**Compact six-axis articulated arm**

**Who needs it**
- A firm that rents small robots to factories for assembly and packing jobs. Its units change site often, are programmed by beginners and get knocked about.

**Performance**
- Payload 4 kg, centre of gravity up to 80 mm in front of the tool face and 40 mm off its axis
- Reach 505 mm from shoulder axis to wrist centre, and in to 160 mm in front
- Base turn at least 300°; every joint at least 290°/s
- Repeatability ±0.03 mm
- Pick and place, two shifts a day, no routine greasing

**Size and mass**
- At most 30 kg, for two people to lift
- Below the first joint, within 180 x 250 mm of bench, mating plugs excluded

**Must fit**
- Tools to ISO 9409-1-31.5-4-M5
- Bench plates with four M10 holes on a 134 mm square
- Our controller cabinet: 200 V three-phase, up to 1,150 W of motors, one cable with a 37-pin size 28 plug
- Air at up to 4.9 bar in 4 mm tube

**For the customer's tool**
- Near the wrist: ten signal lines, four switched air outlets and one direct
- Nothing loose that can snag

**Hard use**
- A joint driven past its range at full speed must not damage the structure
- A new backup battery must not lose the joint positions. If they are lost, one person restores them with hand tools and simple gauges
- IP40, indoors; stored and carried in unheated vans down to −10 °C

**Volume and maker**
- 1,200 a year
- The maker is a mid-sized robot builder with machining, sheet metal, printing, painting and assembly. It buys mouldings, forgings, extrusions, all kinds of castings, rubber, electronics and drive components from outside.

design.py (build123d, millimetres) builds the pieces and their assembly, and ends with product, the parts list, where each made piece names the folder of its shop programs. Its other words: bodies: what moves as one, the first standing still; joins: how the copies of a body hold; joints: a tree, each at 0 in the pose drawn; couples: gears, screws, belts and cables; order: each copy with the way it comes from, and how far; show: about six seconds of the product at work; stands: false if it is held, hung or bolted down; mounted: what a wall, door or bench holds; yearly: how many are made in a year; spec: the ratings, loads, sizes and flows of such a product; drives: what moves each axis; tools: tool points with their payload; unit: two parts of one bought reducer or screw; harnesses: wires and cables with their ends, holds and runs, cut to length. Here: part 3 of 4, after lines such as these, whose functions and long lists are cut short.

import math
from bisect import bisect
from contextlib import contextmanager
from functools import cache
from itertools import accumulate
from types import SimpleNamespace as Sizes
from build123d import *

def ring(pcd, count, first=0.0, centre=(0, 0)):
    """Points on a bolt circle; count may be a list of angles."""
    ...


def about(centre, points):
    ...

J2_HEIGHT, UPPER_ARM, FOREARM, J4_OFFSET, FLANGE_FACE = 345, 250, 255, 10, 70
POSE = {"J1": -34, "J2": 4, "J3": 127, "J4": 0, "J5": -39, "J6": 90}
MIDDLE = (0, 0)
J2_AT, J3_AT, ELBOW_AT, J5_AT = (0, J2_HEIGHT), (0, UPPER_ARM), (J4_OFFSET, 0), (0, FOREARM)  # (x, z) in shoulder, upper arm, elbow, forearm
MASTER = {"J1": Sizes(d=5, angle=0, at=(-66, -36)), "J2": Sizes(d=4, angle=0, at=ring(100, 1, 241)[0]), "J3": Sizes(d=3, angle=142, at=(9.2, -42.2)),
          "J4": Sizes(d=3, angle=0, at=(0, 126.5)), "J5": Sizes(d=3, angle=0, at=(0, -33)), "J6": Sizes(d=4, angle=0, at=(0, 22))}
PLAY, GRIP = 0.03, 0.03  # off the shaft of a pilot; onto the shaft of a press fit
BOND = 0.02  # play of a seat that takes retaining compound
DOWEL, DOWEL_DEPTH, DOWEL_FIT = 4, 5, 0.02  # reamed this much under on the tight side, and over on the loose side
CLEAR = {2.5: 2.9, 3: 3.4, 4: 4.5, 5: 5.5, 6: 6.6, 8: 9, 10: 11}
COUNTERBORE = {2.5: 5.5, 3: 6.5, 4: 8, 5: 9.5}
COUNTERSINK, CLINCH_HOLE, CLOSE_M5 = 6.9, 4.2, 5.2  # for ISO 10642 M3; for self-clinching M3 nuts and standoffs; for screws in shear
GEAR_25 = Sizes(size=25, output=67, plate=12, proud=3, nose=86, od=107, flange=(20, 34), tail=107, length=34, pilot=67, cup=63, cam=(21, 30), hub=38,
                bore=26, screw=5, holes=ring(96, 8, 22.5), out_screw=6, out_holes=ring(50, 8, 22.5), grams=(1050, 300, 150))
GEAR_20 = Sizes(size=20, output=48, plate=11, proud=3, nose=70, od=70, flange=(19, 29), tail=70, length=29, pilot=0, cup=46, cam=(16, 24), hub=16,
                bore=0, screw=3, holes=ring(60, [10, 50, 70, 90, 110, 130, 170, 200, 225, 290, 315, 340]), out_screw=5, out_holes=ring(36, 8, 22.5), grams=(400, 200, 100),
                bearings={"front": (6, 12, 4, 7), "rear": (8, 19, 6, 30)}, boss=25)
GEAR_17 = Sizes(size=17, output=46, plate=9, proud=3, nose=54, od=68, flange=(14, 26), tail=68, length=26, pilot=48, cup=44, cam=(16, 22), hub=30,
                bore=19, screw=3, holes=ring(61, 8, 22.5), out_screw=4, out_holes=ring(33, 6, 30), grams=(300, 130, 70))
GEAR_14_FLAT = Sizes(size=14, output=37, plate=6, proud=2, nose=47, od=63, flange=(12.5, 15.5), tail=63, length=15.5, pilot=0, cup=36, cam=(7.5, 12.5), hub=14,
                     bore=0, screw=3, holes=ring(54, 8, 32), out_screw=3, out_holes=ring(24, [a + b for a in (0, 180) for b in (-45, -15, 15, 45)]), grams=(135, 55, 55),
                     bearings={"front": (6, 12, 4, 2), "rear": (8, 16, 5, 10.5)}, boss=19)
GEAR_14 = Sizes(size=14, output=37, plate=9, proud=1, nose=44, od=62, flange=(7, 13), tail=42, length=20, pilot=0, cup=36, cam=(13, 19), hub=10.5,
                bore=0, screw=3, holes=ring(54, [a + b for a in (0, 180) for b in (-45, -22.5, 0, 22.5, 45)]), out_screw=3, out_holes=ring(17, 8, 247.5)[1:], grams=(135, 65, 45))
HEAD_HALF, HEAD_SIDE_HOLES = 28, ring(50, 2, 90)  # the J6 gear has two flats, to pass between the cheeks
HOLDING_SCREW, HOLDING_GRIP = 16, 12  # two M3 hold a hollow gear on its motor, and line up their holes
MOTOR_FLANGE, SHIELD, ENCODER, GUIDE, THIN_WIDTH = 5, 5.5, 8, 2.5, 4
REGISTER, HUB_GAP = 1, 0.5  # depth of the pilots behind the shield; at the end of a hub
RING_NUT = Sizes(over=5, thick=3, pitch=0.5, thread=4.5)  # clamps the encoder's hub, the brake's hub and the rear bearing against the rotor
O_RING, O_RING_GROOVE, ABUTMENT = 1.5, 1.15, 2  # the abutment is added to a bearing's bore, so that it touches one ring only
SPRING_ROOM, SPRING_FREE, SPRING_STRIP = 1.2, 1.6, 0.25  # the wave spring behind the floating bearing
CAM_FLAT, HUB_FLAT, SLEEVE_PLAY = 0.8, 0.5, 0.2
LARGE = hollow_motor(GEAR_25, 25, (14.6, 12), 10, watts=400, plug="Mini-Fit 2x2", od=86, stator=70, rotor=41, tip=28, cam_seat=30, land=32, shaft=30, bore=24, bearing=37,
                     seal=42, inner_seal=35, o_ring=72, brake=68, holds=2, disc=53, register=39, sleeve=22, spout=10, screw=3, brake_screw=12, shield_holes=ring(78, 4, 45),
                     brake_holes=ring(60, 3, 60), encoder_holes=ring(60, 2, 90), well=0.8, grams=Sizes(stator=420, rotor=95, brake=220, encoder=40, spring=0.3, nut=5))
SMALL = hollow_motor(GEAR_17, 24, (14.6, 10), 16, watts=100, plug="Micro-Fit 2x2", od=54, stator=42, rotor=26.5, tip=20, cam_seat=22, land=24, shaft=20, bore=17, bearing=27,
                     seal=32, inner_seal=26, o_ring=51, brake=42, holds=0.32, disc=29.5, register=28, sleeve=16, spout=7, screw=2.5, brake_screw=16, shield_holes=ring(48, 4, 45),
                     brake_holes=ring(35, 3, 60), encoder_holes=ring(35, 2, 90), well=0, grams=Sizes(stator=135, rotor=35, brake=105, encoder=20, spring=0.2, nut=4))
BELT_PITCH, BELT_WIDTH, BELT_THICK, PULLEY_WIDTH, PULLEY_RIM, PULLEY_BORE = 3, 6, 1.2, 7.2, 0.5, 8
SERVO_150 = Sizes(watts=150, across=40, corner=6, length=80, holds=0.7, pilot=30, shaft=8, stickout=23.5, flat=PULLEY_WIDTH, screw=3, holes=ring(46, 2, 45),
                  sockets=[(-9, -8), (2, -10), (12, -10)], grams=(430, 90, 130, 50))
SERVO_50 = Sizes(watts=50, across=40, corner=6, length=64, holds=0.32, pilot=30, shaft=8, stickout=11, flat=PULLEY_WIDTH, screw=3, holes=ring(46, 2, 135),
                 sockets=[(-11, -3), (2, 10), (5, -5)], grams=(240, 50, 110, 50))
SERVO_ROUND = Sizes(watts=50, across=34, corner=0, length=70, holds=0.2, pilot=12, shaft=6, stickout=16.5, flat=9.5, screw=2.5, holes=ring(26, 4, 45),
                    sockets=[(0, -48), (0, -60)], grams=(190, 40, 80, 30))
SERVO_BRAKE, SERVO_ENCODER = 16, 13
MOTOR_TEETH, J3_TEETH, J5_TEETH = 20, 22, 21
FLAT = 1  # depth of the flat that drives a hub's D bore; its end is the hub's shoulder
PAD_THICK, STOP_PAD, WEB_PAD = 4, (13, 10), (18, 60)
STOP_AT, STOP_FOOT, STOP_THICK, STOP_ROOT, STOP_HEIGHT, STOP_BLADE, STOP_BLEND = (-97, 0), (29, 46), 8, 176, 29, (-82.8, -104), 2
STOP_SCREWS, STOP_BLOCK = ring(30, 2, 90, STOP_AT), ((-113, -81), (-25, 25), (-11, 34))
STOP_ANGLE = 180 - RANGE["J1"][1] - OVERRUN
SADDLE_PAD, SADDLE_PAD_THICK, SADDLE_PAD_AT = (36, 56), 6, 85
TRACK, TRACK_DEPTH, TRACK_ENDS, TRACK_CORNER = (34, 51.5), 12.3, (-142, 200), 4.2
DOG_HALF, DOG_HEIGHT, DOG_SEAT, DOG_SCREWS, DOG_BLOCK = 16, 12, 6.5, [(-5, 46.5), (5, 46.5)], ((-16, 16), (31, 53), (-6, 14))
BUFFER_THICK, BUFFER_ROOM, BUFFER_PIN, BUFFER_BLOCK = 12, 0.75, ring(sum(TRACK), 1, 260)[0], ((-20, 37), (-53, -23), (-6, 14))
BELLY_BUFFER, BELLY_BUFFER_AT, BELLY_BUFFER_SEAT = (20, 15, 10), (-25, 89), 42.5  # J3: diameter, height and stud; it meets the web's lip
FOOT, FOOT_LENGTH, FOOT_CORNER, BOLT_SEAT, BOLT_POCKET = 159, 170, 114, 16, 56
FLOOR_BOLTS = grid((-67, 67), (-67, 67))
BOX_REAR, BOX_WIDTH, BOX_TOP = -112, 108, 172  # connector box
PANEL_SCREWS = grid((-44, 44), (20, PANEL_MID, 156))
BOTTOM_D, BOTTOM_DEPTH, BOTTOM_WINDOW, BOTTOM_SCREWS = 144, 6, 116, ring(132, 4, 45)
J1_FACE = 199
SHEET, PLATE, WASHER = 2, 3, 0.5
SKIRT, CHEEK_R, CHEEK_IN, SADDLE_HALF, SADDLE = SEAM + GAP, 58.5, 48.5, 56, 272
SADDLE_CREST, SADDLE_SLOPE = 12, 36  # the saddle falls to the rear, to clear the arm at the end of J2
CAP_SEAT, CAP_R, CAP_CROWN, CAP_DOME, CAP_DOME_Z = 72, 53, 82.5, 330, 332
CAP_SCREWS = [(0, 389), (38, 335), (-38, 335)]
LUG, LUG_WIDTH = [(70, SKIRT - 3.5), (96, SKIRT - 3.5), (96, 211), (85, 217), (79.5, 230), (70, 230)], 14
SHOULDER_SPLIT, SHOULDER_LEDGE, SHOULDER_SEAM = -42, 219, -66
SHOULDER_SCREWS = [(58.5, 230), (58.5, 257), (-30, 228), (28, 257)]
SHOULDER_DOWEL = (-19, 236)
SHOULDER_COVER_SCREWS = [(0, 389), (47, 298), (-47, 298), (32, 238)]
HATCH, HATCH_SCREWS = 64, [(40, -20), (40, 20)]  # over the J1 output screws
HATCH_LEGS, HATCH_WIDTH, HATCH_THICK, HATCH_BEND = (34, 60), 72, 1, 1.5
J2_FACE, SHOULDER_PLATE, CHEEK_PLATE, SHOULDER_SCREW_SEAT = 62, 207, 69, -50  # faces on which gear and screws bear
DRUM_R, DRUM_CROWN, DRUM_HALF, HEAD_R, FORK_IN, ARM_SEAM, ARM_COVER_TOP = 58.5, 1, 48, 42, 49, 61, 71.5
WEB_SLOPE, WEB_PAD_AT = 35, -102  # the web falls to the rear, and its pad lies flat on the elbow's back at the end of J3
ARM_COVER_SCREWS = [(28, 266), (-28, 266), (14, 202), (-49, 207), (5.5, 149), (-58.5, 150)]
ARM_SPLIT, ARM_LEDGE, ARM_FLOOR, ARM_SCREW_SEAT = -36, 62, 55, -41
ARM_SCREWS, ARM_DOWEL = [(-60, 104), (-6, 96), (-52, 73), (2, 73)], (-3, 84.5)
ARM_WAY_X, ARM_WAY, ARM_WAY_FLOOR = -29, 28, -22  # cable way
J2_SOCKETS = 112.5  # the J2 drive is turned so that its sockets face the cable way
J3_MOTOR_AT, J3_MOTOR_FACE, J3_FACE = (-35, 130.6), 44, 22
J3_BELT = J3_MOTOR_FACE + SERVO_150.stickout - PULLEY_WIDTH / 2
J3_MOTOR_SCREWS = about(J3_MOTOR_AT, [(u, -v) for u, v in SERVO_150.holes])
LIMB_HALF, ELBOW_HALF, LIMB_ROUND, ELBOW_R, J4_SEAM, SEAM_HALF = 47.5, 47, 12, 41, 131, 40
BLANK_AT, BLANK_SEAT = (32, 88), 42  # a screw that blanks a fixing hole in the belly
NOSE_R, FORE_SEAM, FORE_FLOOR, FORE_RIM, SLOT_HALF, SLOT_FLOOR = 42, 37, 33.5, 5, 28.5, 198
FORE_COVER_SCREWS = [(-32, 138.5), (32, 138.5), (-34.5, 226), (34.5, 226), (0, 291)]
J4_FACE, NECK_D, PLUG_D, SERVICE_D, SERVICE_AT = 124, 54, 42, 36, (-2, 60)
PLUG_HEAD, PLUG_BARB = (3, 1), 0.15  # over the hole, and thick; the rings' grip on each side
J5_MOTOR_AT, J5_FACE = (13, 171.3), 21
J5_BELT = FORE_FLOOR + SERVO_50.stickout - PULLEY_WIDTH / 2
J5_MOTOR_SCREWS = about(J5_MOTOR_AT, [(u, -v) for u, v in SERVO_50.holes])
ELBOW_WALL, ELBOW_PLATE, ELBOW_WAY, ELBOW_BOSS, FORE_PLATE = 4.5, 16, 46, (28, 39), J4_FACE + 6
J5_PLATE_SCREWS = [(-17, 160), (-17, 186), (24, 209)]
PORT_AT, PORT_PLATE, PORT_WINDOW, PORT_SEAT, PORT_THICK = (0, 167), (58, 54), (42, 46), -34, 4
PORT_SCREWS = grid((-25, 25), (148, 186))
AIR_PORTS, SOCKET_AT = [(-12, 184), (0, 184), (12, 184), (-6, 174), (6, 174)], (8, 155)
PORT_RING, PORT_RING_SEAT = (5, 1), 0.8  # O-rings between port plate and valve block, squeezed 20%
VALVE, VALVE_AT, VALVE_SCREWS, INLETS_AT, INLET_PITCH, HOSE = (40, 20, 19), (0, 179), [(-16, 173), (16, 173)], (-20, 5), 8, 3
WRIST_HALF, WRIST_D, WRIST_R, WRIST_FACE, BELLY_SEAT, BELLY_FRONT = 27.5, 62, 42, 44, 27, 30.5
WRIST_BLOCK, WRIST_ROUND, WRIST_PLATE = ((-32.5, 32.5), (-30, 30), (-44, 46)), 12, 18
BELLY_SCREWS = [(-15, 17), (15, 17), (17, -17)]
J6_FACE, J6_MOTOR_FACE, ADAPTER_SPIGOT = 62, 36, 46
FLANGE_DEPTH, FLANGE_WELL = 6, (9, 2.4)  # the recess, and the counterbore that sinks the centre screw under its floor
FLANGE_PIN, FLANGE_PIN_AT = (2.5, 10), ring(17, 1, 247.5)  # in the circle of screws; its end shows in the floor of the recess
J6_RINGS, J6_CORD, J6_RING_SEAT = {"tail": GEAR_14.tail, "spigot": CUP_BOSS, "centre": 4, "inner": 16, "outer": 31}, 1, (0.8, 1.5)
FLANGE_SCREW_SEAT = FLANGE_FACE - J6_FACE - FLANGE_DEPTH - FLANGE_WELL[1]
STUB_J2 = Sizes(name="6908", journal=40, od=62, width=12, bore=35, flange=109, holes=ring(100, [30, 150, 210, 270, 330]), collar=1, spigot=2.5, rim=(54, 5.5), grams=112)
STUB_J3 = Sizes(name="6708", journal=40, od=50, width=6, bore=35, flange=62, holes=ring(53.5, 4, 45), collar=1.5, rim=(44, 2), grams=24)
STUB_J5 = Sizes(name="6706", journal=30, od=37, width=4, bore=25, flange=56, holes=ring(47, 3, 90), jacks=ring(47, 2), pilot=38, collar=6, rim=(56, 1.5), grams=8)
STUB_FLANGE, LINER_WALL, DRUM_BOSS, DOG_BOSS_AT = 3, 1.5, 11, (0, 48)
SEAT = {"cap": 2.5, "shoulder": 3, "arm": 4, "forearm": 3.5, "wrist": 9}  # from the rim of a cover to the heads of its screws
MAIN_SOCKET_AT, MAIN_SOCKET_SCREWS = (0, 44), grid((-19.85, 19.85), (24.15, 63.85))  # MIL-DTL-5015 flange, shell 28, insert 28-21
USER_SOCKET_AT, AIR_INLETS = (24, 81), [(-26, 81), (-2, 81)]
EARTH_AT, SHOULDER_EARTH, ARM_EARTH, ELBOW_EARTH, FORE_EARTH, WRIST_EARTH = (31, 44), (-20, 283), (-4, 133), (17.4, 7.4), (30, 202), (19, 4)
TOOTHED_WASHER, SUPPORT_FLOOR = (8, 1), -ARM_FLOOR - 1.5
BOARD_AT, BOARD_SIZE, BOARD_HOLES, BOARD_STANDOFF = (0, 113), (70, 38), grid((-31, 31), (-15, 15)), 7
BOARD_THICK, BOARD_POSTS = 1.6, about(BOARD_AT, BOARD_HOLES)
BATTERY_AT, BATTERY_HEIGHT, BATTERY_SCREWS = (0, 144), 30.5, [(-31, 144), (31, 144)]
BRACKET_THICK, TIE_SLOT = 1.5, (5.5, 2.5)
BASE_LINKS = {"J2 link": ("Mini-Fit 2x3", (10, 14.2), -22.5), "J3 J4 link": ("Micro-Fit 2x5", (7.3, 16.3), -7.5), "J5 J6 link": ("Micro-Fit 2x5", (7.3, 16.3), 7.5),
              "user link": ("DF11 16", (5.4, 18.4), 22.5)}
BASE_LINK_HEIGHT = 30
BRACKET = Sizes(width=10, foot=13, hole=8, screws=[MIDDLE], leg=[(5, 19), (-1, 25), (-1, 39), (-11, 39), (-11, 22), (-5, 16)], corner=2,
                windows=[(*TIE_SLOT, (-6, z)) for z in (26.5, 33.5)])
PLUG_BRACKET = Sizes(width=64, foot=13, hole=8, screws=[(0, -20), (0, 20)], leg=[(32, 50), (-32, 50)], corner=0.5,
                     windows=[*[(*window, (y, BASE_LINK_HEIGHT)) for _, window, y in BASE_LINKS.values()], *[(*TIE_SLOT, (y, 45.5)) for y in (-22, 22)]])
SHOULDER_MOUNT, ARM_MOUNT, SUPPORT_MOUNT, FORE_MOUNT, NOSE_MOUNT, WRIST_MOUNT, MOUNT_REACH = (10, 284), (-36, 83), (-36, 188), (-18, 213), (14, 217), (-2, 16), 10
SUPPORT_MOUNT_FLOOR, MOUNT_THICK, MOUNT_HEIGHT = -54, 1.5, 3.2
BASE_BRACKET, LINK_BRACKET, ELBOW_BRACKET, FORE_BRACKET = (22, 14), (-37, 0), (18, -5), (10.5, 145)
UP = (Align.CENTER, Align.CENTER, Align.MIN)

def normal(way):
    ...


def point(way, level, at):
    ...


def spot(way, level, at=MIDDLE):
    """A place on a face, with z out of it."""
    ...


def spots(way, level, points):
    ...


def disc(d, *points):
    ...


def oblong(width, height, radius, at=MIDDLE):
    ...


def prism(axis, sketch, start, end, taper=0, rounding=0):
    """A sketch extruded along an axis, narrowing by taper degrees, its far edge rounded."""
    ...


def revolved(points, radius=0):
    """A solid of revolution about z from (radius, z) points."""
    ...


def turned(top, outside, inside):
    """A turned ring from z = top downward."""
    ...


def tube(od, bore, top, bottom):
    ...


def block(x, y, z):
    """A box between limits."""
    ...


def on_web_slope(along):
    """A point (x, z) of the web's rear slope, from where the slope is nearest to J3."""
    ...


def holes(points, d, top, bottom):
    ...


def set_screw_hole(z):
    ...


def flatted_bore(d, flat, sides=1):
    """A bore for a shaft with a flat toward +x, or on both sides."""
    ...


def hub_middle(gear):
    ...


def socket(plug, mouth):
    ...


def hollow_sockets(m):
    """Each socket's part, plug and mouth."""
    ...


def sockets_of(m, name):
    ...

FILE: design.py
def make_wave_spring(m):
    """Bears on the floating bearing's outer ring; drawn at its free height."""
    rise, quarter = (SPRING_FREE - SPRING_STRIP) / 2, (m.bearing - 1.5) / 8
    with BuildPart() as part:
        with BuildSketch(Plane.XZ):
            with BuildLine():
                under, over = [Spline(*[(k * quarter, z + rise * math.cos(k * math.pi / 2)) for k in range(-6, 7)]) for z in (-SPRING_STRIP / 2, SPRING_STRIP / 2)]
                add([under, over])
                Line(under @ 0, over @ 0)
                Line(under @ 1, over @ 1)
            make_face()
        extrude(amount=m.bearing, both=True)
        add(tube(m.bearing - 0.3, m.bearing - 2.8, SPRING_FREE, -SPRING_FREE), mode=Mode.INTERSECT)
    return part.part


def make_brake(m):
    with BuildPart() as part:
        add(tube(m.brake, m.shaft + 5, m.brake_top, m.encoder_top))
        holes([MIDDLE], m.disc + 1, m.brake_top - 1.4, m.brake_top - 3.6)
        holes([MIDDLE], m.register, m.encoder_top + REGISTER, m.encoder_top)
        holes(m.brake_holes, CLEAR[m.screw], m.brake_top, m.encoder_top)
        holes(m.brake_holes, COUNTERBORE[m.screw] - 0.5, m.rear - m.brake_screw, m.encoder_top)
        holes(m.encoder_holes, m.screw, m.brake_top, m.encoder_top)
        sockets_of(m, "brake")
    return part.part


def make_brake_disc(m):
    """The neck of its hub bears on the rear bearing's inner ring."""
    with BuildPart() as part:
        add([tube(m.shaft + 4, 0, m.brake_top - HUB_GAP, m.encoder_top + REGISTER + HUB_GAP), tube(m.disc, m.shaft + 2, m.brake_top - 1.5, m.brake_top - 3.5)])
        flatted_bore(m.shaft, HUB_FLAT)
        add(tube(m.shaft + ABUTMENT, m.shaft, m.rear_bearing, m.brake_top - HUB_GAP))
    return part.part


def make_encoder(m):
    with BuildPart() as part:
        add([tube(m.brake, m.shaft + 4, m.encoder_top, m.end), tube(m.register - BOND, m.shaft + 4, m.encoder_top + REGISTER - 0.2, m.encoder_top)])
        holes([MIDDLE], m.shaft + 8, m.encoder_top - 0.5, m.encoder_top - 3.5)
        holes([MIDDLE], m.shaft + RING_NUT.over + 1, m.encoder_top - 3.5, m.end)
        holes([MIDDLE], m.register, m.end + REGISTER, m.end)
        holes(m.encoder_holes, CLEAR[m.screw], m.encoder_top, m.end)
        sockets_of(m, "encoder")
    return part.part


def make_encoder_ring(m):
    """Its hub stops on the brake's, which sets the reading gap."""
    with BuildPart() as part:
        add([tube(m.shaft + 3, 0, m.encoder_top + REGISTER + HUB_GAP, m.shaft_end + RING_NUT.thick), tube(m.shaft + 7, m.shaft + 2, m.encoder_top - 1, m.encoder_top - 3)])
        flatted_bore(m.shaft, HUB_FLAT)
    return part.part


def make_ring_nut(m):
    """Four slots in its face take a tubular key."""
    with BuildPart() as part:
        add(tube(m.shaft + RING_NUT.over, m.shaft, RING_NUT.thick, 0))
        with Locations((0, 0, RING_NUT.thick)), PolarLocations(m.shaft / 2, 4):
            Box(2 * RING_NUT.over, 3, 2, mode=Mode.SUBTRACT)
    return part.part


def servo_sockets(s):
    """On the back, or on the side of the round motor."""
    mouths = [spot("-Z", -s.length, at) * Rot(0, 0, 90) if s.corner else spot("+X", s.across / 2, at) for at in s.sockets]
    return list(zip(("Micro-Fit 2x3", "JST GH 6", "JST GH 6"), mouths))


def servo_section(s, top, bottom):
    add(prism("Z", oblong(s.across, s.across, s.corner) if s.corner else disc(s.across), top, bottom))
    for plug, mouth in servo_sockets(s):
        socket(plug, mouth)


def make_servo_stator(s):
    rear = SERVO_BRAKE + SERVO_ENCODER - s.length
    with BuildPart() as part:
        servo_section(s, 0, rear)
        Cylinder((s.pilot - PLAY) / 2, 2, align=UP)
        holes([MIDDLE], s.shaft + 0.05, 2, rear)
        holes([MIDDLE], s.across / 2, -7, rear + 4)
        holes(s.holes, s.screw, 0, -7)
    return part.part


def make_servo_brake(s):
    bottom = SERVO_ENCODER - s.length
    with BuildPart() as part:
        servo_section(s, bottom + SERVO_BRAKE, bottom)
        holes([MIDDLE], s.shaft + 1, bottom + SERVO_BRAKE, bottom)
        holes([MIDDLE], s.across - 12, bottom + 4.1, bottom + 1.9)
    return part.part


def make_servo_encoder(s):
    top = SERVO_ENCODER - s.length
    with BuildPart() as part:
        servo_section(s, top, -s.length)
        holes([MIDDLE], s.across - 12, top, top - 6)
    return part.part


def make_servo_rotor(s):
    brake = SERVO_ENCODER - s.length
    with BuildPart() as part:
        add([tube(s.shaft - 0.01, 0, s.stickout, brake - 4), tube(s.across / 2 - 1, 0, -7.1, brake + SERVO_BRAKE + 4.1),
             tube(s.across - 13, 0, brake + 4, brake + 2), tube(s.across - 16, 0, brake - 3, brake - 4)])
        add(block((s.shaft / 2 - FLAT, 9), (-9, 9), (s.stickout - s.flat, s.stickout)), mode=Mode.SUBTRACT)
    return part.part


def pulley_radius(teeth):
    return teeth * BELT_PITCH / (2 * math.pi) - 0.38


def make_pulley(teeth, flanged=False):
    """Only the motor's pulley has flanges, so that the belt slips on over the gear's."""
    r = pulley_radius(teeth)
    with BuildPart() as part:
        with BuildSketch():
            Circle(r)
            with PolarLocations(r - 0.25, teeth):
                Circle(0.9, mode=Mode.SUBTRACT)
        extrude(amount=PULLEY_WIDTH / 2, both=True)
        if flanged:
            with Locations(*[(0, 0, side * (PULLEY_WIDTH - PULLEY_RIM) / 2) for side in (-1, 1)]):
                Cylinder(r + 1.8, PULLEY_RIM)
        flatted_bore(PULLEY_BORE, FLAT)
        set_screw_hole(0)
    return part.part


def make_belt(span, teeth):
    """From the motor's pulley at the origin to the gear's on x; its teeth are left off."""
    small, large = pulley_radius(MOTOR_TEETH), pulley_radius(teeth)
    sine = (small - large) / span
    cosine = math.sqrt(1 - sine ** 2)
    with BuildPart() as part:
        with BuildSketch():
            for more, mode in ((BELT_THICK, Mode.ADD), (0.02, Mode.SUBTRACT)):
                a, b = small + more, large + more
                with BuildLine():
                    first = ThreePointArc((a * sine, a * cosine), (-a, 0), (a * sine, -a * cosine))
                    second = ThreePointArc((span + b * sine, -b * cosine), (span + b, 0), (span + b * sine, b * cosine))
                    Line(first @ 1, second @ 0)
                    Line(second @ 1, first @ 0)
                make_face(mode=mode)
        extrude(amount=BELT_WIDTH / 2, both=True)
    return part.part


def make_ring(od, bore, height):
    with BuildPart() as part:
        add(tube(od, bore, height, 0))
    return part.part


def make_bearing_ring(bore, od, width, inner):
    """One ring of a thin ball bearing; the row of balls is a bead on the inner ring."""
    mean, ball = (bore + od) / 4, (od - bore) / 8
    with BuildPart() as part:
        add(tube(2 * mean - 0.6, bore, width, 0) if inner else tube(od, 2 * mean + 0.6, width, 0))
        with Locations((0, 0, width / 2)):
            Torus(mean, ball + 0.03 * (not inner), mode=Mode.ADD if inner else Mode.SUBTRACT)
    return part.part


def make_lip_seal(shaft, od, width):
    r, outer = shaft / 2, od / 2
    with BuildPart() as part:
        add(revolved([(outer, 0), (outer, width), (outer - 1, width), (outer - 1, 1), (r + 1.5, 1), (r + 1, width - 0.5), (r, width - 0.5), (r, width - 1.2), (r + 0.6, 0)]))
    return part.part


def make_o_ring(bore, cord=O_RING):
    with BuildPart() as part:
        Torus((bore + cord) / 2, cord / 2)
    return part.part


def hexagon(flats, top, bottom, mode=Mode.ADD):
    with BuildSketch() as sketch:
        RegularPolygon(flats / 2, 6, major_radius=False)
    add(prism("Z", sketch.sketch, top, bottom), mode=mode)


def make_screw(d, length, kind="Screw"):
    head, key = {2.5: (4.5, 2), 3: (5.5, 2.5), 4: (7, 3), 5: (8.5, 4), 6: (10, 5), 8: (13, 6), 10: (16, 8)}[d]
    r = d / 2
    line, key = {"Screw": ([(r, 0), (head / 2, 0), (head / 2, 0.9 * d), (head / 2 - 0.08 * d, d)], key),
                 "Button screw": ([(r, 0), (0.95 * d, 0), (0.95 * d, 0.08 * d), (0.86 * d, 0.22 * d), (0.38 * d, 0.55 * d)], d / 2 + 0.4),
                 "Countersunk screw": ([(r, -0.62 * d), (1.12 * d, 0)], 2), "Set screw": ([(r, 0)], 1.5)}[kind]
    top = line[-1][1]
    with BuildPart() as part:
        add(revolved([(0, -length), (r - 0.12 * d, -length), (r, 0.12 * d - length), *line, (0, top)]))
        hexagon(key, top, top - d / 2, Mode.SUBTRACT)
    return part.part


def make_earth_screw():
    """ISO 4762 M4x6 with a captive toothed washer, whose underside is at z = 0."""
    d, thick = TOOTHED_WASHER
    with BuildPart() as part:
        Cylinder(d / 2, thick, align=UP)
        with PolarLocations(d / 2, 10):
            Box(0.8, 0.8, 2 * thick, mode=Mode.SUBTRACT)
        add(Pos(0, 0, thick) * make_screw(4, 6))
    return part.part


def make_belly_buffer():
    d, height, stud = BELLY_BUFFER
    with BuildPart() as part:
        add([prism("Z", disc(d), 0, height, rounding=1.5), tube(6, 0, 0, -stud)])
    return part.part


def make_floor_bolt():
    """ISO 4762 M10x30; its length below the mounting face is left off."""
    with BuildPart() as part:
        add(make_screw(10, 30))
        split(bisect_by=Plane.XY.offset(-BOLT_SEAT))
    return part.part


def make_nut(d, flats):
    with BuildPart() as part:
        hexagon(flats, 0, d / 2)
        Hole(d / 2)
    return part.part


def make_clinch_nut():
    with BuildPart() as part:
        add([tube(6.3, 3, 1.5, 0), tube(CLINCH_HOLE, 3, 0, -0.9)])
    return part.part


def make_dowel(d, length):
    with BuildPart() as part:
        Cylinder(d / 2, length, align=UP)
        chamfer(part.edges().filter_by(GeomType.CIRCLE), d / 10)
    return part.part


def make_bush(od, bore, length):
    with BuildPart() as part:
        turned(length, [(od, 0)], [(bore, 0)])
    return part.part


def make_hole_plug(d):
    """A flush head and two barbed rings."""
    r, head, under = d / 2, (d + PLUG_HEAD[0]) / 2, -PLUG_HEAD[1]
    barbs = [corner for z in (-1.9, -3.2) for corner in ((r - 0.3, z), (r + PLUG_BARB, z), (r + PLUG_BARB, z - 0.3), (r - 0.3, z - 1))]
    with BuildPart() as part:
        add(revolved([(0, 0), (head, 0), (head, under), (r - 0.3, under), *barbs, (0, barbs[-1][1])]))
        holes([MIDDLE], d - 3, -1.5, -5)
    return part.part


def make_pin_plug():
    """Closes a 3 mm mastering hole while its pin is out; the head's underside is at z = 0."""
    d = MASTER["J3"].d
    with BuildPart() as part:
        add([tube(d + 2, 0, 1, 0), tube(d + 2 * PLUG_BARB, 0, 0, -4)])
    return part.part


def make_tie_mount():
    """Its screw at the origin; the bundle lies along y on the saddle."""
    with BuildPart() as part:
        extrude(oblong(MOUNT_REACH + 8, 9, 2, (MOUNT_REACH / 2, 0)), MOUNT_THICK)
        add(block((MOUNT_REACH - 2, MOUNT_REACH + 2), (-4.5, 4.5), (0, MOUNT_HEIGHT)))
        add(block((MOUNT_REACH - 5, MOUNT_REACH + 5), (-2.2, 2.2), (0, 2)), mode=Mode.SUBTRACT)
        Hole(CLEAR[3] / 2)
    return part.part


def make_main_socket():
    with BuildPart() as part:
        extrude(oblong(50.8, 50.8, 5), 3)
        add(tube(44, 0, 22, 3) + tube(41, 0, 0, -12))
        holes([MIDDLE], 38, 22, 8)
        add(prism("Z", disc(1.6, MIDDLE, *ring(10, 6), *ring(20, 12), *ring(30, 18)), 8, 17))
        holes(about((0, -MAIN_SOCKET_AT[1]), MAIN_SOCKET_SCREWS), CLEAR[3], 3, 0)
    return part.part


def make_user_socket():
    with BuildPart() as part:
        hexagon(16, 0, 3)
        add([tube(15, 0, 9, 3), tube(12, 0, 0, -9)])
        holes([MIDDLE], 11, 9, 5)
        holes([MIDDLE, *ring(4, 5), *ring(8, 11)], 0.8, 5, 2)
    return part.part


def make_air_union():
    with BuildPart() as part:
        hexagon(14, 0, 4)
        add([tube(9.5, 0, 10, 4), tube(10, 0, 0, -14)])
        Hole(1.25)
        holes([MIDDLE], 4, 10, 1)
        holes([MIDDLE], HOSE, -6, -14)
    return part.part


def make_air_fitting():
    with BuildPart() as part:
        hexagon(8, 0, 4)
        add([tube(6, 0, 6, 4), tube(8, 0, 7.5, 6), tube(5, 0, 0, -3.2)])
        Hole(1.25)
        holes([MIDDLE], 4, 7.5, 1)
    return part.part


def valve_socket():
    return "JST GH 5", spot("-X", -VALVE[0] / 2, (VALVE_AT[1] - 4, 13))


def make_valve_block():
    """Two double solenoid valves on one manifold, drawn on the port plate's inner face."""
    wide, long, high = VALVE
    with BuildPart() as part:
        extrude(oblong(wide, long, 3, VALVE_AT), high)
        add(block((-wide, wide), (VALVE_AT[1] - 0.3, VALVE_AT[1] + 0.3), (9, high)), mode=Mode.SUBTRACT)
        holes(AIR_PORTS, 2.5, 0, 7)
        holes([AIR_PORTS[3]], 2.5, 0, INLETS_AT[0] - PORT_SEAT + 1)
        holes(VALVE_SCREWS, 3, 0, 6)
        add(prism("Y", disc(HOSE, *ring(INLET_PITCH, 2, 0, (INLETS_AT[1], INLETS_AT[0] - PORT_SEAT))), VALVE_AT[1] - long / 2, VALVE_AT[1] - 2), mode=Mode.SUBTRACT)
        socket(*valve_socket())
    return part.part


def make_battery():
    """Two AA lithium cells in a case with two lugs."""
    with BuildPart() as part:
        extrude(oblong(70, 16, 3), 2)
        add(prism("Z", oblong(53, 16, 3), 0, BATTERY_HEIGHT, rounding=2.5))
        holes(about((0, -BATTERY_AT[1]), BATTERY_SCREWS), CLEAR[3], 2, 0)
    return part.part


BASE = Rot(0, 0, -90)
SHOULDER = BASE * Rot(0, 0, POSE["J1"])
ARM = SHOULDER * Pos(0, 0, J2_HEIGHT) * Rot(0, POSE["J2"], 0)
ELBOW = ARM * Pos(0, 0, UPPER_ARM) * Rot(0, POSE["J3"], 0) * Pos(-J4_OFFSET, 0, 0)
FORE = ELBOW * Rot(0, 0, POSE["J4"])
WRIST = FORE * Pos(0, 0, FOREARM) * Rot(0, POSE["J5"], 0)
FLANGE = WRIST * Rot(0, 0, POSE["J6"]) * Pos(0, 0, J6_FACE)

GEAR = {"J1": GEAR_25, "J2": GEAR_25, "J3": GEAR_20, "J4": GEAR_17, "J5": GEAR_14_FLAT, "J6": GEAR_14}
HOLLOW = {"J1": ("Large", LARGE), "J2": ("Large", LARGE), "J4": ("Small", SMALL)}
SERVO = {"J3": SERVO_150, "J5": SERVO_50, "J6": SERVO_ROUND}
LINKS = ["base", "shoulder", "upper arm", "elbow", "forearm", "wrist", "flange"]
CARRIER = {"J1": "base", "J2": "upper arm", "J3": "upper arm", "J4": "elbow", "J5": "forearm", "J6": "wrist"}  # holds motor and gear housing
TURNED = {"J1": "shoulder", "J2": "shoulder", "J3": "elbow", "J4": "forearm", "J5": "wrist", "J6": "flange"}  # holds the gear's output
GEAR_AT = {"J1": BASE * Pos(0, 0, J1_FACE) * Rot(0, 0, 180), "J2": ARM * spot("+Y", J2_FACE) * Rot(0, 0, -J2_SOCKETS), "J3": ARM * spot("-Y", J3_FACE, J3_AT),
           "J4": ELBOW * Pos(0, 0, J4_FACE) * Rot(0, 0, -90), "J5": FORE * spot("-Y", J5_FACE, J5_AT), "J6": WRIST * Pos(0, 0, J6_FACE)}
OUTPUT_AT = {"J1": SHOULDER * Pos(0, 0, J1_FACE), "J2": SHOULDER * spot("+Y", J2_FACE, J2_AT), "J3": ELBOW * spot("-Y", J3_FACE, ELBOW_AT),
             "J4": FORE * Pos(0, 0, J4_FACE), "J5": WRIST * spot("-Y", J5_FACE), "J6": FLANGE}
SERVO_AT = {"J3": ARM * spot("+Y", J3_MOTOR_FACE, J3_MOTOR_AT), "J5": FORE * spot("+Y", FORE_FLOOR, J5_MOTOR_AT), "J6": WRIST * Pos(0, 0, J6_MOTOR_FACE)}
BELT = {"J3": Sizes(frame=ARM, level=J3_BELT, motor=J3_MOTOR_AT, gear=J3_AT, teeth=J3_TEETH, length=312, tip=J3_BELT - J3_FACE + PULLEY_WIDTH / 2),
        "J5": Sizes(frame=FORE, level=J5_BELT, motor=J5_MOTOR_AT, gear=J5_AT, teeth=J5_TEETH, length=231, tip=J5_BELT - J5_FACE + PULLEY_WIDTH / 2)}
PANEL_FACE, PORT_FACE = BOX_REAR - PLATE, PORT_SEAT - PORT_THICK
BRACKET_AT = {"base": BASE * spot("+Z", BOTTOM_DEPTH, BASE_BRACKET) * Rot(0, 0, 90), "elbow": ELBOW * spot("-Y", ELBOW_PLATE, ELBOW_BRACKET),
              "forearm": FORE * spot("-Y", FORE_FLOOR, FORE_BRACKET), "links": BASE * spot("+Z", BOTTOM_DEPTH, LINK_BRACKET)}
MOUNT_AT = {"shoulder": SHOULDER * spot("-Y", SHOULDER_SEAM, SHOULDER_MOUNT), "waist": ARM * spot("-Y", ARM_WAY_FLOOR, ARM_MOUNT),
            "fork": ARM * spot("-Y", SUPPORT_MOUNT_FLOOR, SUPPORT_MOUNT), "cheek": FORE * spot("-Y", -FORE_FLOOR, FORE_MOUNT),
            "nose": FORE * spot("-Y", -FORE_FLOOR, NOSE_MOUNT), "wrist": WRIST * spot("+X", BELLY_SEAT, WRIST_MOUNT) * Rot(0, 0, -90)}
# Each link's earth screw, on bare metal; its ring terminal points along x.
EARTH = {"base": BASE * spot("+X", BOX_REAR, EARTH_AT) * Rot(0, 0, 90), "shoulder": SHOULDER * spot("-Y", SHOULDER_SEAM, SHOULDER_EARTH) * Rot(0, 0, 35),
         "upper arm": ARM * spot("-Y", SUPPORT_FLOOR, ARM_EARTH) * Rot(0, 0, 185), "elbow": ELBOW * spot("-Y", ELBOW_PLATE, ELBOW_EARTH) * Rot(0, 0, 180),
         "forearm": FORE * spot("-Y", -FORE_FLOOR, FORE_EARTH) * Rot(0, 0, 215), "wrist": WRIST * spot("+X", BELLY_SEAT, WRIST_EARTH) * Rot(0, 0, 235)}
WEB_PAD_PLACE = ARM * Pos(point("Y", 0, on_web_slope(WEB_PAD_AT))) * Rot(0, -WEB_SLOPE, 0)
STOP_PAD_PLACES = [BASE * Rot(0, 0, -side * STOP_ANGLE) * spot(way, -side * (LUG_WIDTH / 2 + PAD_THICK), (-89.5, STOP_ROOT + STOP_HEIGHT - STOP_PAD[1] / 2))
                   for way, side in (("+Y", 1), ("-Y", -1))]

# ================================================================ order of assembly
# Cap screws are class 12.9, the others 10.9. All but those of covers and earth leads go in with medium threadlocker.
# Stators and rotors are bonded. The front bearings and the ring nuts take a compound that parts cold; with its nut off, a motor's encoder, brake and rear bearing slide off.
PLACES, BODIES, JOINS, ORDER, SCREWS, TIED_TO, EARTHED = {}, {link: [] for link in LINKS}, [], [], {}, {}, {}
BENCH = [ORDER]


def xyz(frame, *at):
    return [round(v, 4) for v in (frame * Pos(*at)).position]


def toward(frame, way):
    way = normal(way) if isinstance(way, str) else Vector(way).normalized()
    return [round(v, 7) for v in (frame * Pos(way)).position - frame.position]


def moves(frame, *legs):
    return [[round(Vector(leg).length * v, 4) for v in toward(frame, leg)] for leg in legs]


def enter(name, link, place):
    PLACES.setdefault(name, []).append(place)
    BODIES.setdefault(link, []).append(copy := f"{name}-{len(PLACES[name])}")
    return copy


def step(copies, frame=None, way="+Z", travel=120):
    BENCH[-1].append({"put": copies, **({"from": toward(frame, way), "travel": travel} if BENCH[-1] else {})})
    return copies


def put(name, link, place, way="+Z", travel=120):
    """One copy, which comes along an axis of its own."""
    return step([enter(name, link, place)], place, way, travel)[0]


def put_on(name, link, frame, way, level, points, travel=120):
    """Copies that stand on one face."""
    return step([enter(name, link, frame * place) for place in spots(way, level, points)], frame, way, travel)


def screw(d, length, link, frame, way, level, points, kind="Screw"):
    SCREWS[name := f"{kind} M{d:g}x{length}"] = (d, length, kind)
    return put_on(name, link, frame, way, level, points)


def join(first, second, how):
    JOINS.append([first, second, how])


@contextmanager
def group(name, frame, way, travel=160):
    """What is built on the bench and goes in as one."""
    BENCH.append([])
    yield
    steps = BENCH.pop()
    BENCH[-1].append({"group": name, "steps": steps})
    step([f"@{name}"], frame, way, travel)


def fit_bearing(name, outer_link, inner_link, place, way):
    return step([enter(f"{name} outer ring", outer_link, place), enter(f"{name} inner ring", inner_link, place)], place, way)


def lock(link, frame, flat, z=0, length=4):
    screw(3, length, link, frame, "+X", flat + length, [(0, z)], "Set screw")


def gear_unit(joint):
    return [enter(f"{joint} gear housing", CARRIER[joint], GEAR_AT[joint]), enter(f"{joint} gear output", TURNED[joint], OUTPUT_AT[joint])]


def fit_hollow_drive(joint, length):
    (size, m), link, rotor, at = HOLLOW[joint], CARRIER[joint], f"{joint} rotor", GEAR_AT[joint]
    with group(f"{joint} drive", at, "+Z"):
        housing = put(f"{size} motor housing", link, at)
        join(put(f"{size} stator", link, at, "-Z"), housing, "glue")
        with group(f"{joint} shaft", at, "-Z"):
            shaft = put(f"{size} motor shaft", rotor, at)
            front = fit_bearing(f"{size} bearing", link, rotor, at * Pos(0, 0, m.front_bearing), "-Z")
            magnets = put(f"{size} rotor", rotor, at, "-Z")
            rear = fit_bearing(f"{size} bearing", link, rotor, at * Pos(0, 0, m.rear_bearing), "-Z")
        join(front[1], shaft, "press")
        join(front[0], housing, "press")
        join(magnets, shaft, "glue")
        put(f"{size} wave spring", link, at * Pos(0, 0, m.rear_bearing - SPRING_ROOM / 2), "-Z")
        put(f"{size} end shield", link, at, "-Z")
        screw(m.screw, 12, link, at, "-Z", m.brake_top - REGISTER, m.shield_holes)
        step([enter(f"{size} brake", link, at), enter(f"{size} brake disc", rotor, at)], at, "-Z")
        screw(m.screw, m.brake_screw, link, at, "-Z", m.rear - m.brake_screw, m.brake_holes)
        step([enter(f"{size} encoder", link, at), enter(f"{size} encoder ring", rotor, at)], at, "-Z")
        put_on(f"{size} ring nut", rotor, at, "-Z", m.shaft_end + RING_NUT.thick, [MIDDLE])
        put(f"{size} sleeve guide", link, at, "-Z")
        screw(m.screw, 16, link, at, "-Z", m.end - GUIDE, m.encoder_holes, "Button screw")
        join(put(f"{size} lip seal", link, at * Pos(0, 0, m.face - 1.5)), housing, "press")
        put(f"{joint} wave generator", rotor, at)
        lock(rotor, at, m.cam_seat / 2 - CAM_FLAT - m.well, hub_middle(m.gear))
        put(f"{size} O-ring", link, at * Pos(0, 0, m.face - O_RING_GROOVE / 2))
        with group(f"{joint} gear", at, "+Z"):
            _, output = step(gear_unit(joint), at)
            join(put(f"{size} inner seal", TURNED[joint], OUTPUT_AT[joint] * spot("-Z", THIN_WIDTH - m.gear.plate)), output, "press")
        screw(3, HOLDING_SCREW, link, at, "+Z", m.face + HOLDING_GRIP, m.holding)
        with group(f"{joint} sleeve", at, "+Z"):
            collar = put(f"{size} sleeve collar", TURNED[joint], OUTPUT_AT[joint])
            join(put(f"{size} cable sleeve", TURNED[joint], OUTPUT_AT[joint], "-Z"), collar, "weld")
        join(collar, output, "press")
    screw(m.gear.screw, length, link, at, "+Z", -m.gear.flange[0], m.gear.holes)


def fit_servo(joint):
    at = SERVO_AT[joint]
    step([*[enter(f"{joint} {part}", CARRIER[joint], at) for part in ("stator", "brake", "encoder")], enter(f"{joint} rotor", f"{joint} rotor", at)], at, "-Z", 160)


def fit_belt_gear(joint, way):
    at, cam = GEAR_AT[joint], f"{joint} input"
    parts = [*gear_unit(joint), enter(f"{joint} wave generator", cam, at)]
    for (which, (_, _, width, depth)), link in zip(GEAR[joint].bearings.items(), (TURNED[joint], CARRIER[joint])):
        parts += [enter(f"{joint} {which} input bearing {part} ring", body, at * Pos(0, 0, -depth - width)) for part, body in (("outer", link), ("inner", cam))]
    return step(parts, at, way)


def fit_belt(joint):
    b = BELT[joint]
    b.pulleys = []
    for name, link, centre in (("Motor pulley", f"{joint} rotor", b.motor), (f"{joint} gear pulley", f"{joint} input", b.gear)):
        b.pulleys.append(put(name, link, place := b.frame * spot("+Y", b.level, centre)))
        lock(link, place, PULLEY_BORE / 2 - FLAT)
    start, end = point("Y", b.level, b.motor), point("Y", b.level, b.gear)
    ORDER.append({"put": [enter(f"{joint} belt", CARRIER[joint], b.frame * Plane(start, x_dir=end - start, z_dir=(0, 1, 0)).location)], "in_place": "wound"})


def fit_bracket(link, length, washer=0, name="Cable bracket", place=None, screws=BRACKET.screws):
    at = BRACKET_AT[place or link]
    TIED_TO[place or link] = put(name, link, at)
    if washer:
        put_on("Washer", link, at, "+Z", BRACKET_THICK, screws)
    screw(3, length, link, at, "+Z", BRACKET_THICK + washer, screws)


def fit_mount(name, link):
    TIED_TO[name] = put("Tie mount", link, MOUNT_AT[name])
    screw(3, 6, link, MOUNT_AT[name], "+Z", MOUNT_THICK, [MIDDLE], "Button screw")


def fit_earth(link):
    EARTHED[link] = put("Earth screw", link, EARTH[link])


def fit_stub(joint, s, link, stub_link, at):
    """The stub with its bearing, which floats in the right-hand cheek of the fork."""
    journal = put(f"{joint} stub", stub_link, at)
    screw(3, 8, stub_link, at, "+Z", STUB_FLANGE - 0.09, s.holes, "Countersunk screw")
    _, inner = fit_bearing(f"{joint} support bearing", link, stub_link, at * Pos(0, 0, STUB_FLANGE + s.collar), "+Z")
    join(inner, journal, "press")
    join(put(f"{joint} liner", stub_link, at), journal, "press")


def fit_output(joint, length, wall):
    screw(GEAR[joint].out_screw, length, TURNED[joint], OUTPUT_AT[joint], "+Z", wall, GEAR[joint].out_holes, "Button screw" if joint == "J5" else "Screw")


def build_base_and_shoulder():
    with group("base", BASE, "+Z"):
        put("Base", "base", BASE)
        with group("bottom plate", BASE, "-Z", 60):
            put("Bottom plate", "base", BASE * Pos(0, 0, BOTTOM_DEPTH - PLATE))
            fit_bracket("base", 5, WASHER)
            fit_bracket("base", 5, WASHER, "Plug bracket", "links", PLUG_BRACKET.screws)
        screw(4, 8, "base", BASE, "-Z", BOTTOM_DEPTH - PLATE, BOTTOM_SCREWS, "Button screw")
    put_on("Floor bolt", "base", BASE, "+Z", BOLT_SEAT, FLOOR_BOLTS, 220)
    with group("J1 stop", BASE, "+Z"):
        wedge = put("Stop block", "base", BASE * Pos(0, 0, STOP_ROOT))
        for place in STOP_PAD_PLACES:
            join(put("Stop pad", "base", place), wedge, "glue")
    screw(8, 20, "base", BASE, "+Z", STOP_ROOT, STOP_SCREWS, "Button screw")
    fit_hollow_drive("J1", 30)
    put("Shoulder", "shoulder", SHOULDER)
    fit_output("J1", 16, SHOULDER_PLATE - J1_FACE)
    put("Hatch", "shoulder", SHOULDER * Pos(SADDLE_CREST, 0, SADDLE), travel=180)
    screw(3, 6, "shoulder", SHOULDER, "+Z", SADDLE + HATCH_THICK, HATCH_SCREWS, "Button screw")
    join(put("Saddle pad", "shoulder", SHOULDER * Pos(SADDLE_CREST, 0, SADDLE) * Rot(0, -SADDLE_SLOPE, 0) * Pos(-SADDLE_PAD_AT, 0, 0)), "Shoulder-1", "glue")

def build_upper_arm():
    with group("upper arm", ARM, "-Y", 200):
        arm = put("Upper arm", "upper arm", ARM)
        join(put("Web pad", "upper arm", WEB_PAD_PLACE), arm, "glue")
        fit_hollow_drive("J2", 30)
        fit_mount("waist", "upper arm")
        fit_servo("J3")
        put_on("Washer", "upper arm", ARM, "+Y", ARM_FLOOR, J3_MOTOR_SCREWS)
        screw(3, 16, "upper arm", ARM, "+Y", ARM_FLOOR + WASHER, J3_MOTOR_SCREWS)
    fit_output("J2", 16, CHEEK_PLATE - J2_FACE)
    with group("elbow", ARM, "-Y", 200):
        elbow = put("Elbow", "elbow", ELBOW)
        join(*put_on("J3 bush", "elbow", ELBOW, "+Y", ELBOW_PLATE, [ELBOW_AT]), elbow, "press")
        fit_belt_gear("J3", "-Z")
        fit_output("J3", 16, J3_FACE - ELBOW_PLATE)
        fit_bracket("elbow", 6, name="Elbow bracket")
        fit_earth("elbow")
        put_on("Belly buffer", "elbow", ELBOW, "+X", BELLY_BUFFER_SEAT, [BELLY_BUFFER_AT])
        screw(4, 8, "elbow", ELBOW, "+X", BLANK_SEAT, [BLANK_AT], "Button screw")
        fit_hollow_drive("J4", 25)
    screw(3, 10, "upper arm", ARM, "+Y", ARM_FLOOR, about(J3_AT, GEAR_20.holes))
    fit_belt("J3")
    fit_stub("J3", STUB_J3, "upper arm", "elbow", ELBOW * spot("-Y", STUB_FLANGE - LIMB_HALF, ELBOW_AT))
    join(put("Dowel", "upper arm", ARM * spot("-Y", ARM_SPLIT + DOWEL_DEPTH, ARM_DOWEL)), arm, "press")
    put("Arm support", "upper arm", ARM, "-Y")
    screw(4, 12, "upper arm", ARM, "-Y", ARM_SCREW_SEAT, ARM_SCREWS)
    fit_mount("fork", "upper arm")
    fit_earth("upper arm")
    fit_stub("J2", STUB_J2, "shoulder", "upper arm", ARM * spot("-Y", STUB_FLANGE - DRUM_HALF))
    put_on("Stop dog", "upper arm", ARM, "-Y", -DRUM_HALF, [MIDDLE])
    screw(5, 20, "upper arm", ARM, "-Y", -DRUM_HALF - DOG_SEAT, DOG_SCREWS)
    join(put("Dowel", "shoulder", SHOULDER * spot("-Y", SHOULDER_SPLIT + DOWEL_DEPTH, SHOULDER_DOWEL)), "Shoulder-1", "press")
    with group("shoulder support", SHOULDER, "-Y"):
        cheek = put("Shoulder support", "shoulder", SHOULDER)
        floor = -CHEEK_IN - TRACK_DEPTH
        join(put("Dowel", "shoulder", SHOULDER * spot("+Y", floor - DOWEL_DEPTH, about(J2_AT, [BUFFER_PIN])[0])), cheek, "press")
        put("Track buffer", "shoulder", SHOULDER * spot("-Y", floor + BUFFER_THICK, J2_AT), "-Z")
    screw(5, 16, "shoulder", SHOULDER, "-Y", SHOULDER_SCREW_SEAT, SHOULDER_SCREWS)
    fit_mount("shoulder", "shoulder")
    fit_earth("shoulder")


def build_forearm():
    forearm = put("Forearm", "forearm", FORE)
    fit_output("J4", 12, FORE_PLATE - J4_FACE)
    join(put("Wrist buffer", "forearm", FORE * Pos(0, 0, SLOT_FLOOR)), forearm, "glue")
    with group("motor plate", FORE, "+Y"):
        plate = put("Motor plate", "forearm", FORE * spot("-Y", FORE_FLOOR + SHEET))
        join(put("Clinch nut", "forearm", FORE * spot("+Y", FORE_FLOOR + SHEET, FORE_BRACKET)), plate, "press")
        fit_bracket("forearm", 5)
    ORDER[-1] = {"put": ["@motor plate"], "path": moves(FORE, (0, 0, 4.5), (0, 120, 0))}  # its bracket dips into the well over J4
    screw(3, 6, "forearm", FORE, "+Y", FORE_FLOOR + SHEET, J5_PLATE_SCREWS, "Button screw")
    fit_servo("J5")
    screw(3, 8, "forearm", FORE, "+Y", FORE_FLOOR + SHEET, J5_MOTOR_SCREWS, "Button screw")
    with group("ports", FORE, "-X", 60):
        put("Port plate", "forearm", FORE * spot("+X", PORT_FACE))
        put_on("Port O-ring", "forearm", FORE, "+X", PORT_SEAT - PORT_RING_SEAT / 2, AIR_PORTS)
        put("Valve block", "forearm", FORE * spot("+X", PORT_SEAT))
        screw(3, 8, "forearm", FORE, "-X", PORT_FACE, VALVE_SCREWS)
        put_on("Air fitting", "forearm", FORE, "-X", PORT_FACE, AIR_PORTS)
        put_on("User socket", "forearm", FORE, "-X", PORT_FACE, [SOCKET_AT])
    screw(3, 10, "forearm", FORE, "-X", PORT_FACE, PORT_SCREWS)
    fit_mount("cheek", "forearm")
    fit_mount("nose", "forearm")
    fit_earth("forearm")


def build_wrist():
    with group("wrist", FORE, "+Z"):
        put("Wrist", "wrist", WRIST)
        fit_mount("wrist", "wrist")
        fit_earth("wrist")
    fit_belt_gear("J5", "-Z")
    screw(3, 8, "forearm", GEAR_AT["J5"], "-Z", 0.09 - GEAR_14_FLAT.length, GEAR_14_FLAT.holes, "Countersunk screw")
    fit_output("J5", 8, J5_FACE - WRIST_PLATE)
    with group("J5 stub", stub_at := FORE * spot("-Y", -FORE_FLOOR, J5_AT), "+Z"):
        journal = put("J5 stub", "forearm", stub_at)
        _, inner = fit_bearing("J5 support bearing", "wrist", "forearm", WRIST * spot("-Y", STUB_J5.width - WRIST_HALF), "-Z")
        join(inner, journal, "press")
    screw(3, 8, "forearm", stub_at, "+Z", STUB_FLANGE - 0.09, STUB_J5.holes, "Countersunk screw")
    join(put("J5 liner", "forearm", stub_at), journal, "press")
    fit_belt("J5")
    at = GEAR_AT["J6"]
    with group("J6 drive", at, "+Z"):
        adapter = put("J6 adapter", "wrist", at)
        join(put("J6 lip seal", "wrist", SERVO_AT["J6"] * Pos(0, 0, 2.2)), adapter, "press")
        for which in ("inner", "outer"):
            put(f"J6 {which} O-ring", "wrist", SERVO_AT["J6"] * Pos(0, 0, J6_RING_SEAT[0] / 2), "-Z")
        fit_servo("J6")
        screw(2.5, 8, "wrist", SERVO_AT["J6"], "+Z", 3, SERVO_ROUND.holes)
        put("J6 wave generator", "J6 rotor", at)
        lock("J6 rotor", at, SERVO_ROUND.shaft / 2 - FLAT, hub_middle(GEAR_14), 3)
        put("J6 tail O-ring", "wrist", at * Pos(0, 0, -GEAR_14.flange[1] - J6_RING_SEAT[1] / 2))
        with group("J6 gear", at, "+Z"):  # the flange is bolted on from inside the cup, while that is open
            step(gear_unit("J6"), at)
            put("J6 spigot O-ring", "flange", FLANGE * Pos(0, 0, -J6_RING_SEAT[1] / 2))
            with group("flange", at, "+Z"):
                flange = put("Tool flange", "flange", FLANGE)
                join(*put_on("Flange pin", "flange", FLANGE, "-Z", FLANGE_SCREW_SEAT + FLANGE_WELL[1], FLANGE_PIN_AT), flange, "press")
            put("J6 centre O-ring", "flange", FLANGE * Pos(0, 0, FLANGE_SCREW_SEAT - J6_RING_SEAT[0] / 2))
            screw(4, 8, "flange", FLANGE, "+Z", FLANGE_SCREW_SEAT, [MIDDLE], "Button screw")
            screw(GEAR_14.out_screw, 8, "flange", FLANGE, "-Z", -GEAR_14.plate, GEAR_14.out_holes)
        screw(3, 10, "wrist", at, "+Z", -GEAR_14.flange[0], HEAD_SIDE_HOLES)
    screw(3, 16, "wrist", at, "+Z", -GEAR_14.flange[0], GEAR_14.holes)


def close_up():
    with group("panel", BASE, "-X"):
        panel = put("Panel", "base", BASE * spot("+X", PANEL_FACE))
        for post in step([enter("Standoff", "base", BASE * place) for place in spots("+X", PANEL_FACE, BOARD_POSTS)], BASE, "-X"):
            join(post, panel, "press")
        put_on("Main socket", "base", BASE, "-X", PANEL_FACE, [MAIN_SOCKET_AT])
        screw(3, 6, "base", BASE, "-X", PANEL_FACE - 3, MAIN_SOCKET_SCREWS)
        put_on("User socket", "base", BASE, "-X", PANEL_FACE, [USER_SOCKET_AT])
        put_on("Socket nut", "base", BASE, "+X", BOX_REAR, [USER_SOCKET_AT])
        put_on("Air union", "base", BASE, "-X", PANEL_FACE, AIR_INLETS)
        put_on("Union nut", "base", BASE, "+X", BOX_REAR, AIR_INLETS)
        fit_earth("base")
        put_on("Earth nut", "base", BASE, "-X", PANEL_FACE, [EARTH_AT])
        put_on("Backup board", "base", BASE, "+X", BOX_REAR + BOARD_STANDOFF, [BOARD_AT])
        screw(3, 6, "base", BASE, "+X", BOX_REAR + BOARD_STANDOFF + BOARD_THICK, BOARD_POSTS)
        put_on("Battery", "base", BASE, "+X", BOX_REAR, [BATTERY_AT])
        screw(3, 5, "base", BASE, "+X", BOX_REAR + 2, BATTERY_SCREWS)
    screw(4, 10, "base", BASE, "-X", PANEL_FACE, PANEL_SCREWS, "Button screw")
    join(put("Service plug", "elbow", ELBOW * spot("-Y", -LIMB_HALF, SERVICE_AT)), "Elbow-1", "press")
    for joint, casting, link, frame, way, level, axis in (
            ("J3", "Upper arm-1", "upper arm", ARM, "+Y", ARM_FLOOR, J3_AT),
            ("J4", "Elbow-1", "elbow", ELBOW, "-Y", -ELBOW_HALF, MIDDLE),
            ("J5", "Forearm-1", "forearm", FORE, "-Y", -FORE_FLOOR, J5_AT)):
        join(*put_on("Pin plug", link, frame, way, level, about(axis, [MASTER[joint].at])), casting, "press")
    for name, link, frame, way, level, seat, points, length in (
            ("Shoulder cap", "shoulder", SHOULDER, "+Y", CAP_SEAT, SEAT["cap"], CAP_SCREWS, 8),
            ("Shoulder cover", "shoulder", SHOULDER, "-Y", SHOULDER_SEAM, -SEAT["shoulder"], SHOULDER_COVER_SCREWS, 8),
            ("Left arm cover", "upper arm", ARM, "+Y", ARM_SEAM, SEAT["arm"], ARM_COVER_SCREWS, 10),
            ("Right arm cover", "upper arm", ARM, "-Y", -ARM_SEAM, -SEAT["arm"], ARM_COVER_SCREWS, 10),
            ("Left forearm cover", "forearm", FORE, "+Y", FORE_SEAM, SEAT["forearm"], FORE_COVER_SCREWS, 8),
            ("Right forearm cover", "forearm", FORE, "-Y", -FORE_SEAM, -SEAT["forearm"], FORE_COVER_SCREWS, 8),
            ("Wrist cover", "wrist", WRIST, "+X", BELLY_SEAT, SEAT["wrist"], BELLY_SCREWS, 14)):
        put(name, link, frame, way, 60)
        screw(3, length, link, frame, way, level + seat, points)


for stage in (build_base_and_shoulder, build_upper_arm, build_forearm, build_wrist, close_up):
    stage()


# ================================================================ wiring
# The controller is a cabinet of its own, with six servo amplifiers, the brake outputs and the two-channel stop circuit,
# which opens the amplifiers' contactors and drops the brakes. All of it arrives at the main socket.
#   200 V three-phase, an amplifier an axis: J1, J2 2.6 A (7.5 peak) on 9 A Mini-Fit plugs; J3 1.4 A (4.2), J4 0.9 A (2.7), J5, J6 0.6 A (1.8)
#     on 5 A Micro-Fit plugs; both are latched and rated 600 V. Main socket 1-30, five pins an axis: U, V, W and two for the brake.
#   Encoders, 0.5 A at 5.1 V: 24 V from main socket 34, 35 -> board J1 -> 0.5 A fuse -> step-down regulator. Board J3 feeds the first three encoders in turn,
#     and board J5 the outer three by a thicker pair; the last of them loses 0.17 V at most.
#   Their serial bus (36, 37) goes in and out of all six in two fine screened wires, which bear 1800 degrees a metre; the screens join in a solder sleeve at each plug, and on 33.
#   3.6 V backup, under 1 mA: battery -> board J2 or J4 -> diode -> board J3. A new pack goes on the free socket before the old one comes off.
#   24 V valves, 0.1 A, and ten user lines: user socket on the panel -> valve block and user socket on the forearm.
#   PE: main socket 31 -> earth screw in the base; 32 -> earth screw of each link in turn, under 0.1 ohm to the wrist; each motor from the nearest screw.
#   Every single wire is fine-stranded for torsion and insulated for 600 V, the low-voltage ones too.
#   Air, 2 to 4 bar and 4.9 at most: one hose feeds the valves, the other the fifth port; the valves exhaust into the forearm.
ENCODER_PINS = {"+5V": 1, "GND": 2, "SD+": 3, "SD-": 4, "SCREEN": 5, "VBAT": 6}
PHASES = {"J1": ("AWG20", 2.6), "J2": ("AWG20", 2.6), "J3": ("AWG24", 1.4), "J4": ("AWG26", 0.9), "J5": ("AWG26", 0.6), "J6": ("AWG26", 0.6)}
SERVED_BY = {"J1": "Panel", "J2": "Lower", "J3": "Lower", "J4": "Upper", "J5": "Upper", "J6": "Wrist"}
USER_LINES = [*[f"USER{k + 1}" for k in range(10)], "VALVE_24V", "VALVE_1A", "VALVE_1B", "VALVE_2A", "VALVE_2B"]


def end(on, by, place, **more):
    """A wire end whose way out is the z of a place, with its pins along x."""
    return {"on": on, "by": by, "at": xyz(place, 0, 0, 0), "out": toward(place, "+Z"), "row": toward(place, "+X"), **more}


def hold(frame, at, along, tie=None, **more):
    return {"at": xyz(frame, *at), "along": toward(frame, along), **({"tie": TIED_TO[tie]} if tie else {}), **more}


def via(frame, *points):
    return [xyz(frame, *at) for at in points]


def on_panel(depth, at):
    return BASE * spot("+X", PANEL_FACE + depth, at)


def plug(on, frame, by, mouth, **more):
    return end(on, by, frame * mouth, keyed="label", **more)


def motor_ends():
    ends = {}
    for joint, (size, m) in HOLLOW.items():
        for name, (part, *mouth) in hollow_sockets(m).items():
            ends[f"{joint} {name}"] = plug(f"{size} {part}-{1 + (joint == 'J2')}", GEAR_AT[joint], *mouth)
    for joint, s in SERVO.items():
        for name, part, mouth in zip(("power", "in", "out"), ("encoder" if s.corner else "brake", "encoder", "encoder"), servo_sockets(s)):
            ends[f"{joint} {name}"] = plug(f"{joint} {part}-1", SERVO_AT[joint], *mouth)
    return ends


ENDS = {"main": end("Panel-1", "M40 37", on_panel(12, MAIN_SOCKET_AT), drawn="Main socket-1", amps=13),
        "user in": end("Panel-1", "M12 17", on_panel(9, USER_SOCKET_AT), drawn="User socket-2"),
        "user out": end("Port plate-1", "M12 17", FORE * spot("+X", PORT_FACE + 9, SOCKET_AT), drawn="User socket-1"),
        "valves": plug("Valve block-1", FORE * spot("+X", PORT_SEAT), *valve_socket()),
        **{name: {"board": "Backup board-1", "ref": ref} for name, ref in (("bus", "J1"), ("encoders", "J3"), ("feed", "J5"))},
        **{f"{link} earth": {"on": EARTHED[link], "by": "ring M4", "at": xyz(place, 0, 0, 0), "out": toward(place, "+X"), "row": toward(place, "+Z")} for link, place in EARTH.items()},
        **motor_ends()}
# The plug pairs at which the harnesses part: the near and the far harness, what the pair lies on, its plug, and its place with z toward the far one.
# Like plugs in the base are keyed apart.
PAIRS = {**{name: ("Panel", "Lower", TIED_TO["links"], by, BRACKET_AT["links"] * spot("+X", -PLUG_BRACKET.hole, (y, BASE_LINK_HEIGHT)) * Rot(0, 0, 90))
            for name, (by, _, y) in BASE_LINKS.items()},
         "power link": ("Lower", "Upper", "Arm support-1", "Micro-Fit 2x8", ARM * spot("+Z", 159, (-14.5, -58))),
         "signal link": ("Lower", "Upper", "Arm support-1", "DF11 18", ARM * spot("+Z", 155, (-40, -57))),
         "wrist link": ("Upper", "Wrist", "Forearm-1", "Micro-Fit 2x3", FORE * spot("+X", 7, (-37.5, 200)) * Rot(0, 0, 90)),
         "port link": ("Upper", "Ports", "Forearm-1", "DF11 10", FORE * spot("-Z", 198, (-27, -36.5)))}


WIRES = {name: [] for name in ("Panel", "Lower", "Upper", "Wrist", "Ports")}
CABLES = {name: [] for name in WIRES}


def wire(net, pins, size, colour, *amps, first="Panel"):
    """One conductor from pin to pin; at each plug pair between its ends it goes on in the next harness."""
    name = first
    for start, finish in zip(pins, pins[1:]):
        WIRES[name].append([net, start, finish, f"{size} PTFE flex 600 V {colour}", *amps])
        name = PAIRS.get(finish.split(".")[0], [None, None])[1]


def wire_motors():
    """The earth terminals have barrels for 0.5 to 1.6 mm2, which take the two or three wires of a link in one crimp."""
    ways = {"J1": [], "J2": [("J2 link", 0)], "J3": [("J3 J4 link", 0)], "J4": [("J3 J4 link", 5), ("power link", 0)],
            "J5": [("J5 J6 link", 0), ("power link", 5)], "J6": [("J5 J6 link", 5), ("power link", 10), ("wrist link", 0)]}
    for k, (joint, (size, amps)) in enumerate(PHASES.items()):
        brake = [f"{joint} brake.1", f"{joint} brake.2"] if joint in HOLLOW else [f"{joint} power.5", f"{joint} power.6"]
        lasts = [*[f"{joint} power.{pin}" for pin in (1, 2, 3)], *brake]
        for pin, (net, colour) in enumerate((("U", "red"), ("V", "white"), ("W", "blue"), ("BRAKE+", "yellow"), ("BRAKE-", "brown")), 1):
            pins = [*[f"{name}.{before + pin}" for name, before in (("main", 5 * k), *ways[joint])], lasts[pin - 1]]
            wire(f"{joint}_{net}", pins, *((size, colour, amps) if pin <= 3 else ("AWG28", colour, 0.3)))
        wire("PE", [f"{LINKS[k]} earth.1", f"{joint} power.4"], size if k < 2 else "AWG22", "green-yellow", first=SERVED_BY[joint])
    for first, size, *pins in (("Panel", "AWG20", "main.31", "base earth.1"), ("Panel", "AWG20", "main.32", "J2 link.6", "shoulder earth.1"),
                               ("Lower", "AWG20", "shoulder earth.1", "upper arm earth.1"), ("Lower", "AWG20", "upper arm earth.1", "power link.16", "elbow earth.1"),
                               ("Upper", "AWG22", "elbow earth.1", "forearm earth.1"), ("Upper", "AWG22", "forearm earth.1", "wrist link.6", "wrist earth.1")):
        wire("PE", pins, size, "green-yellow", first=first)
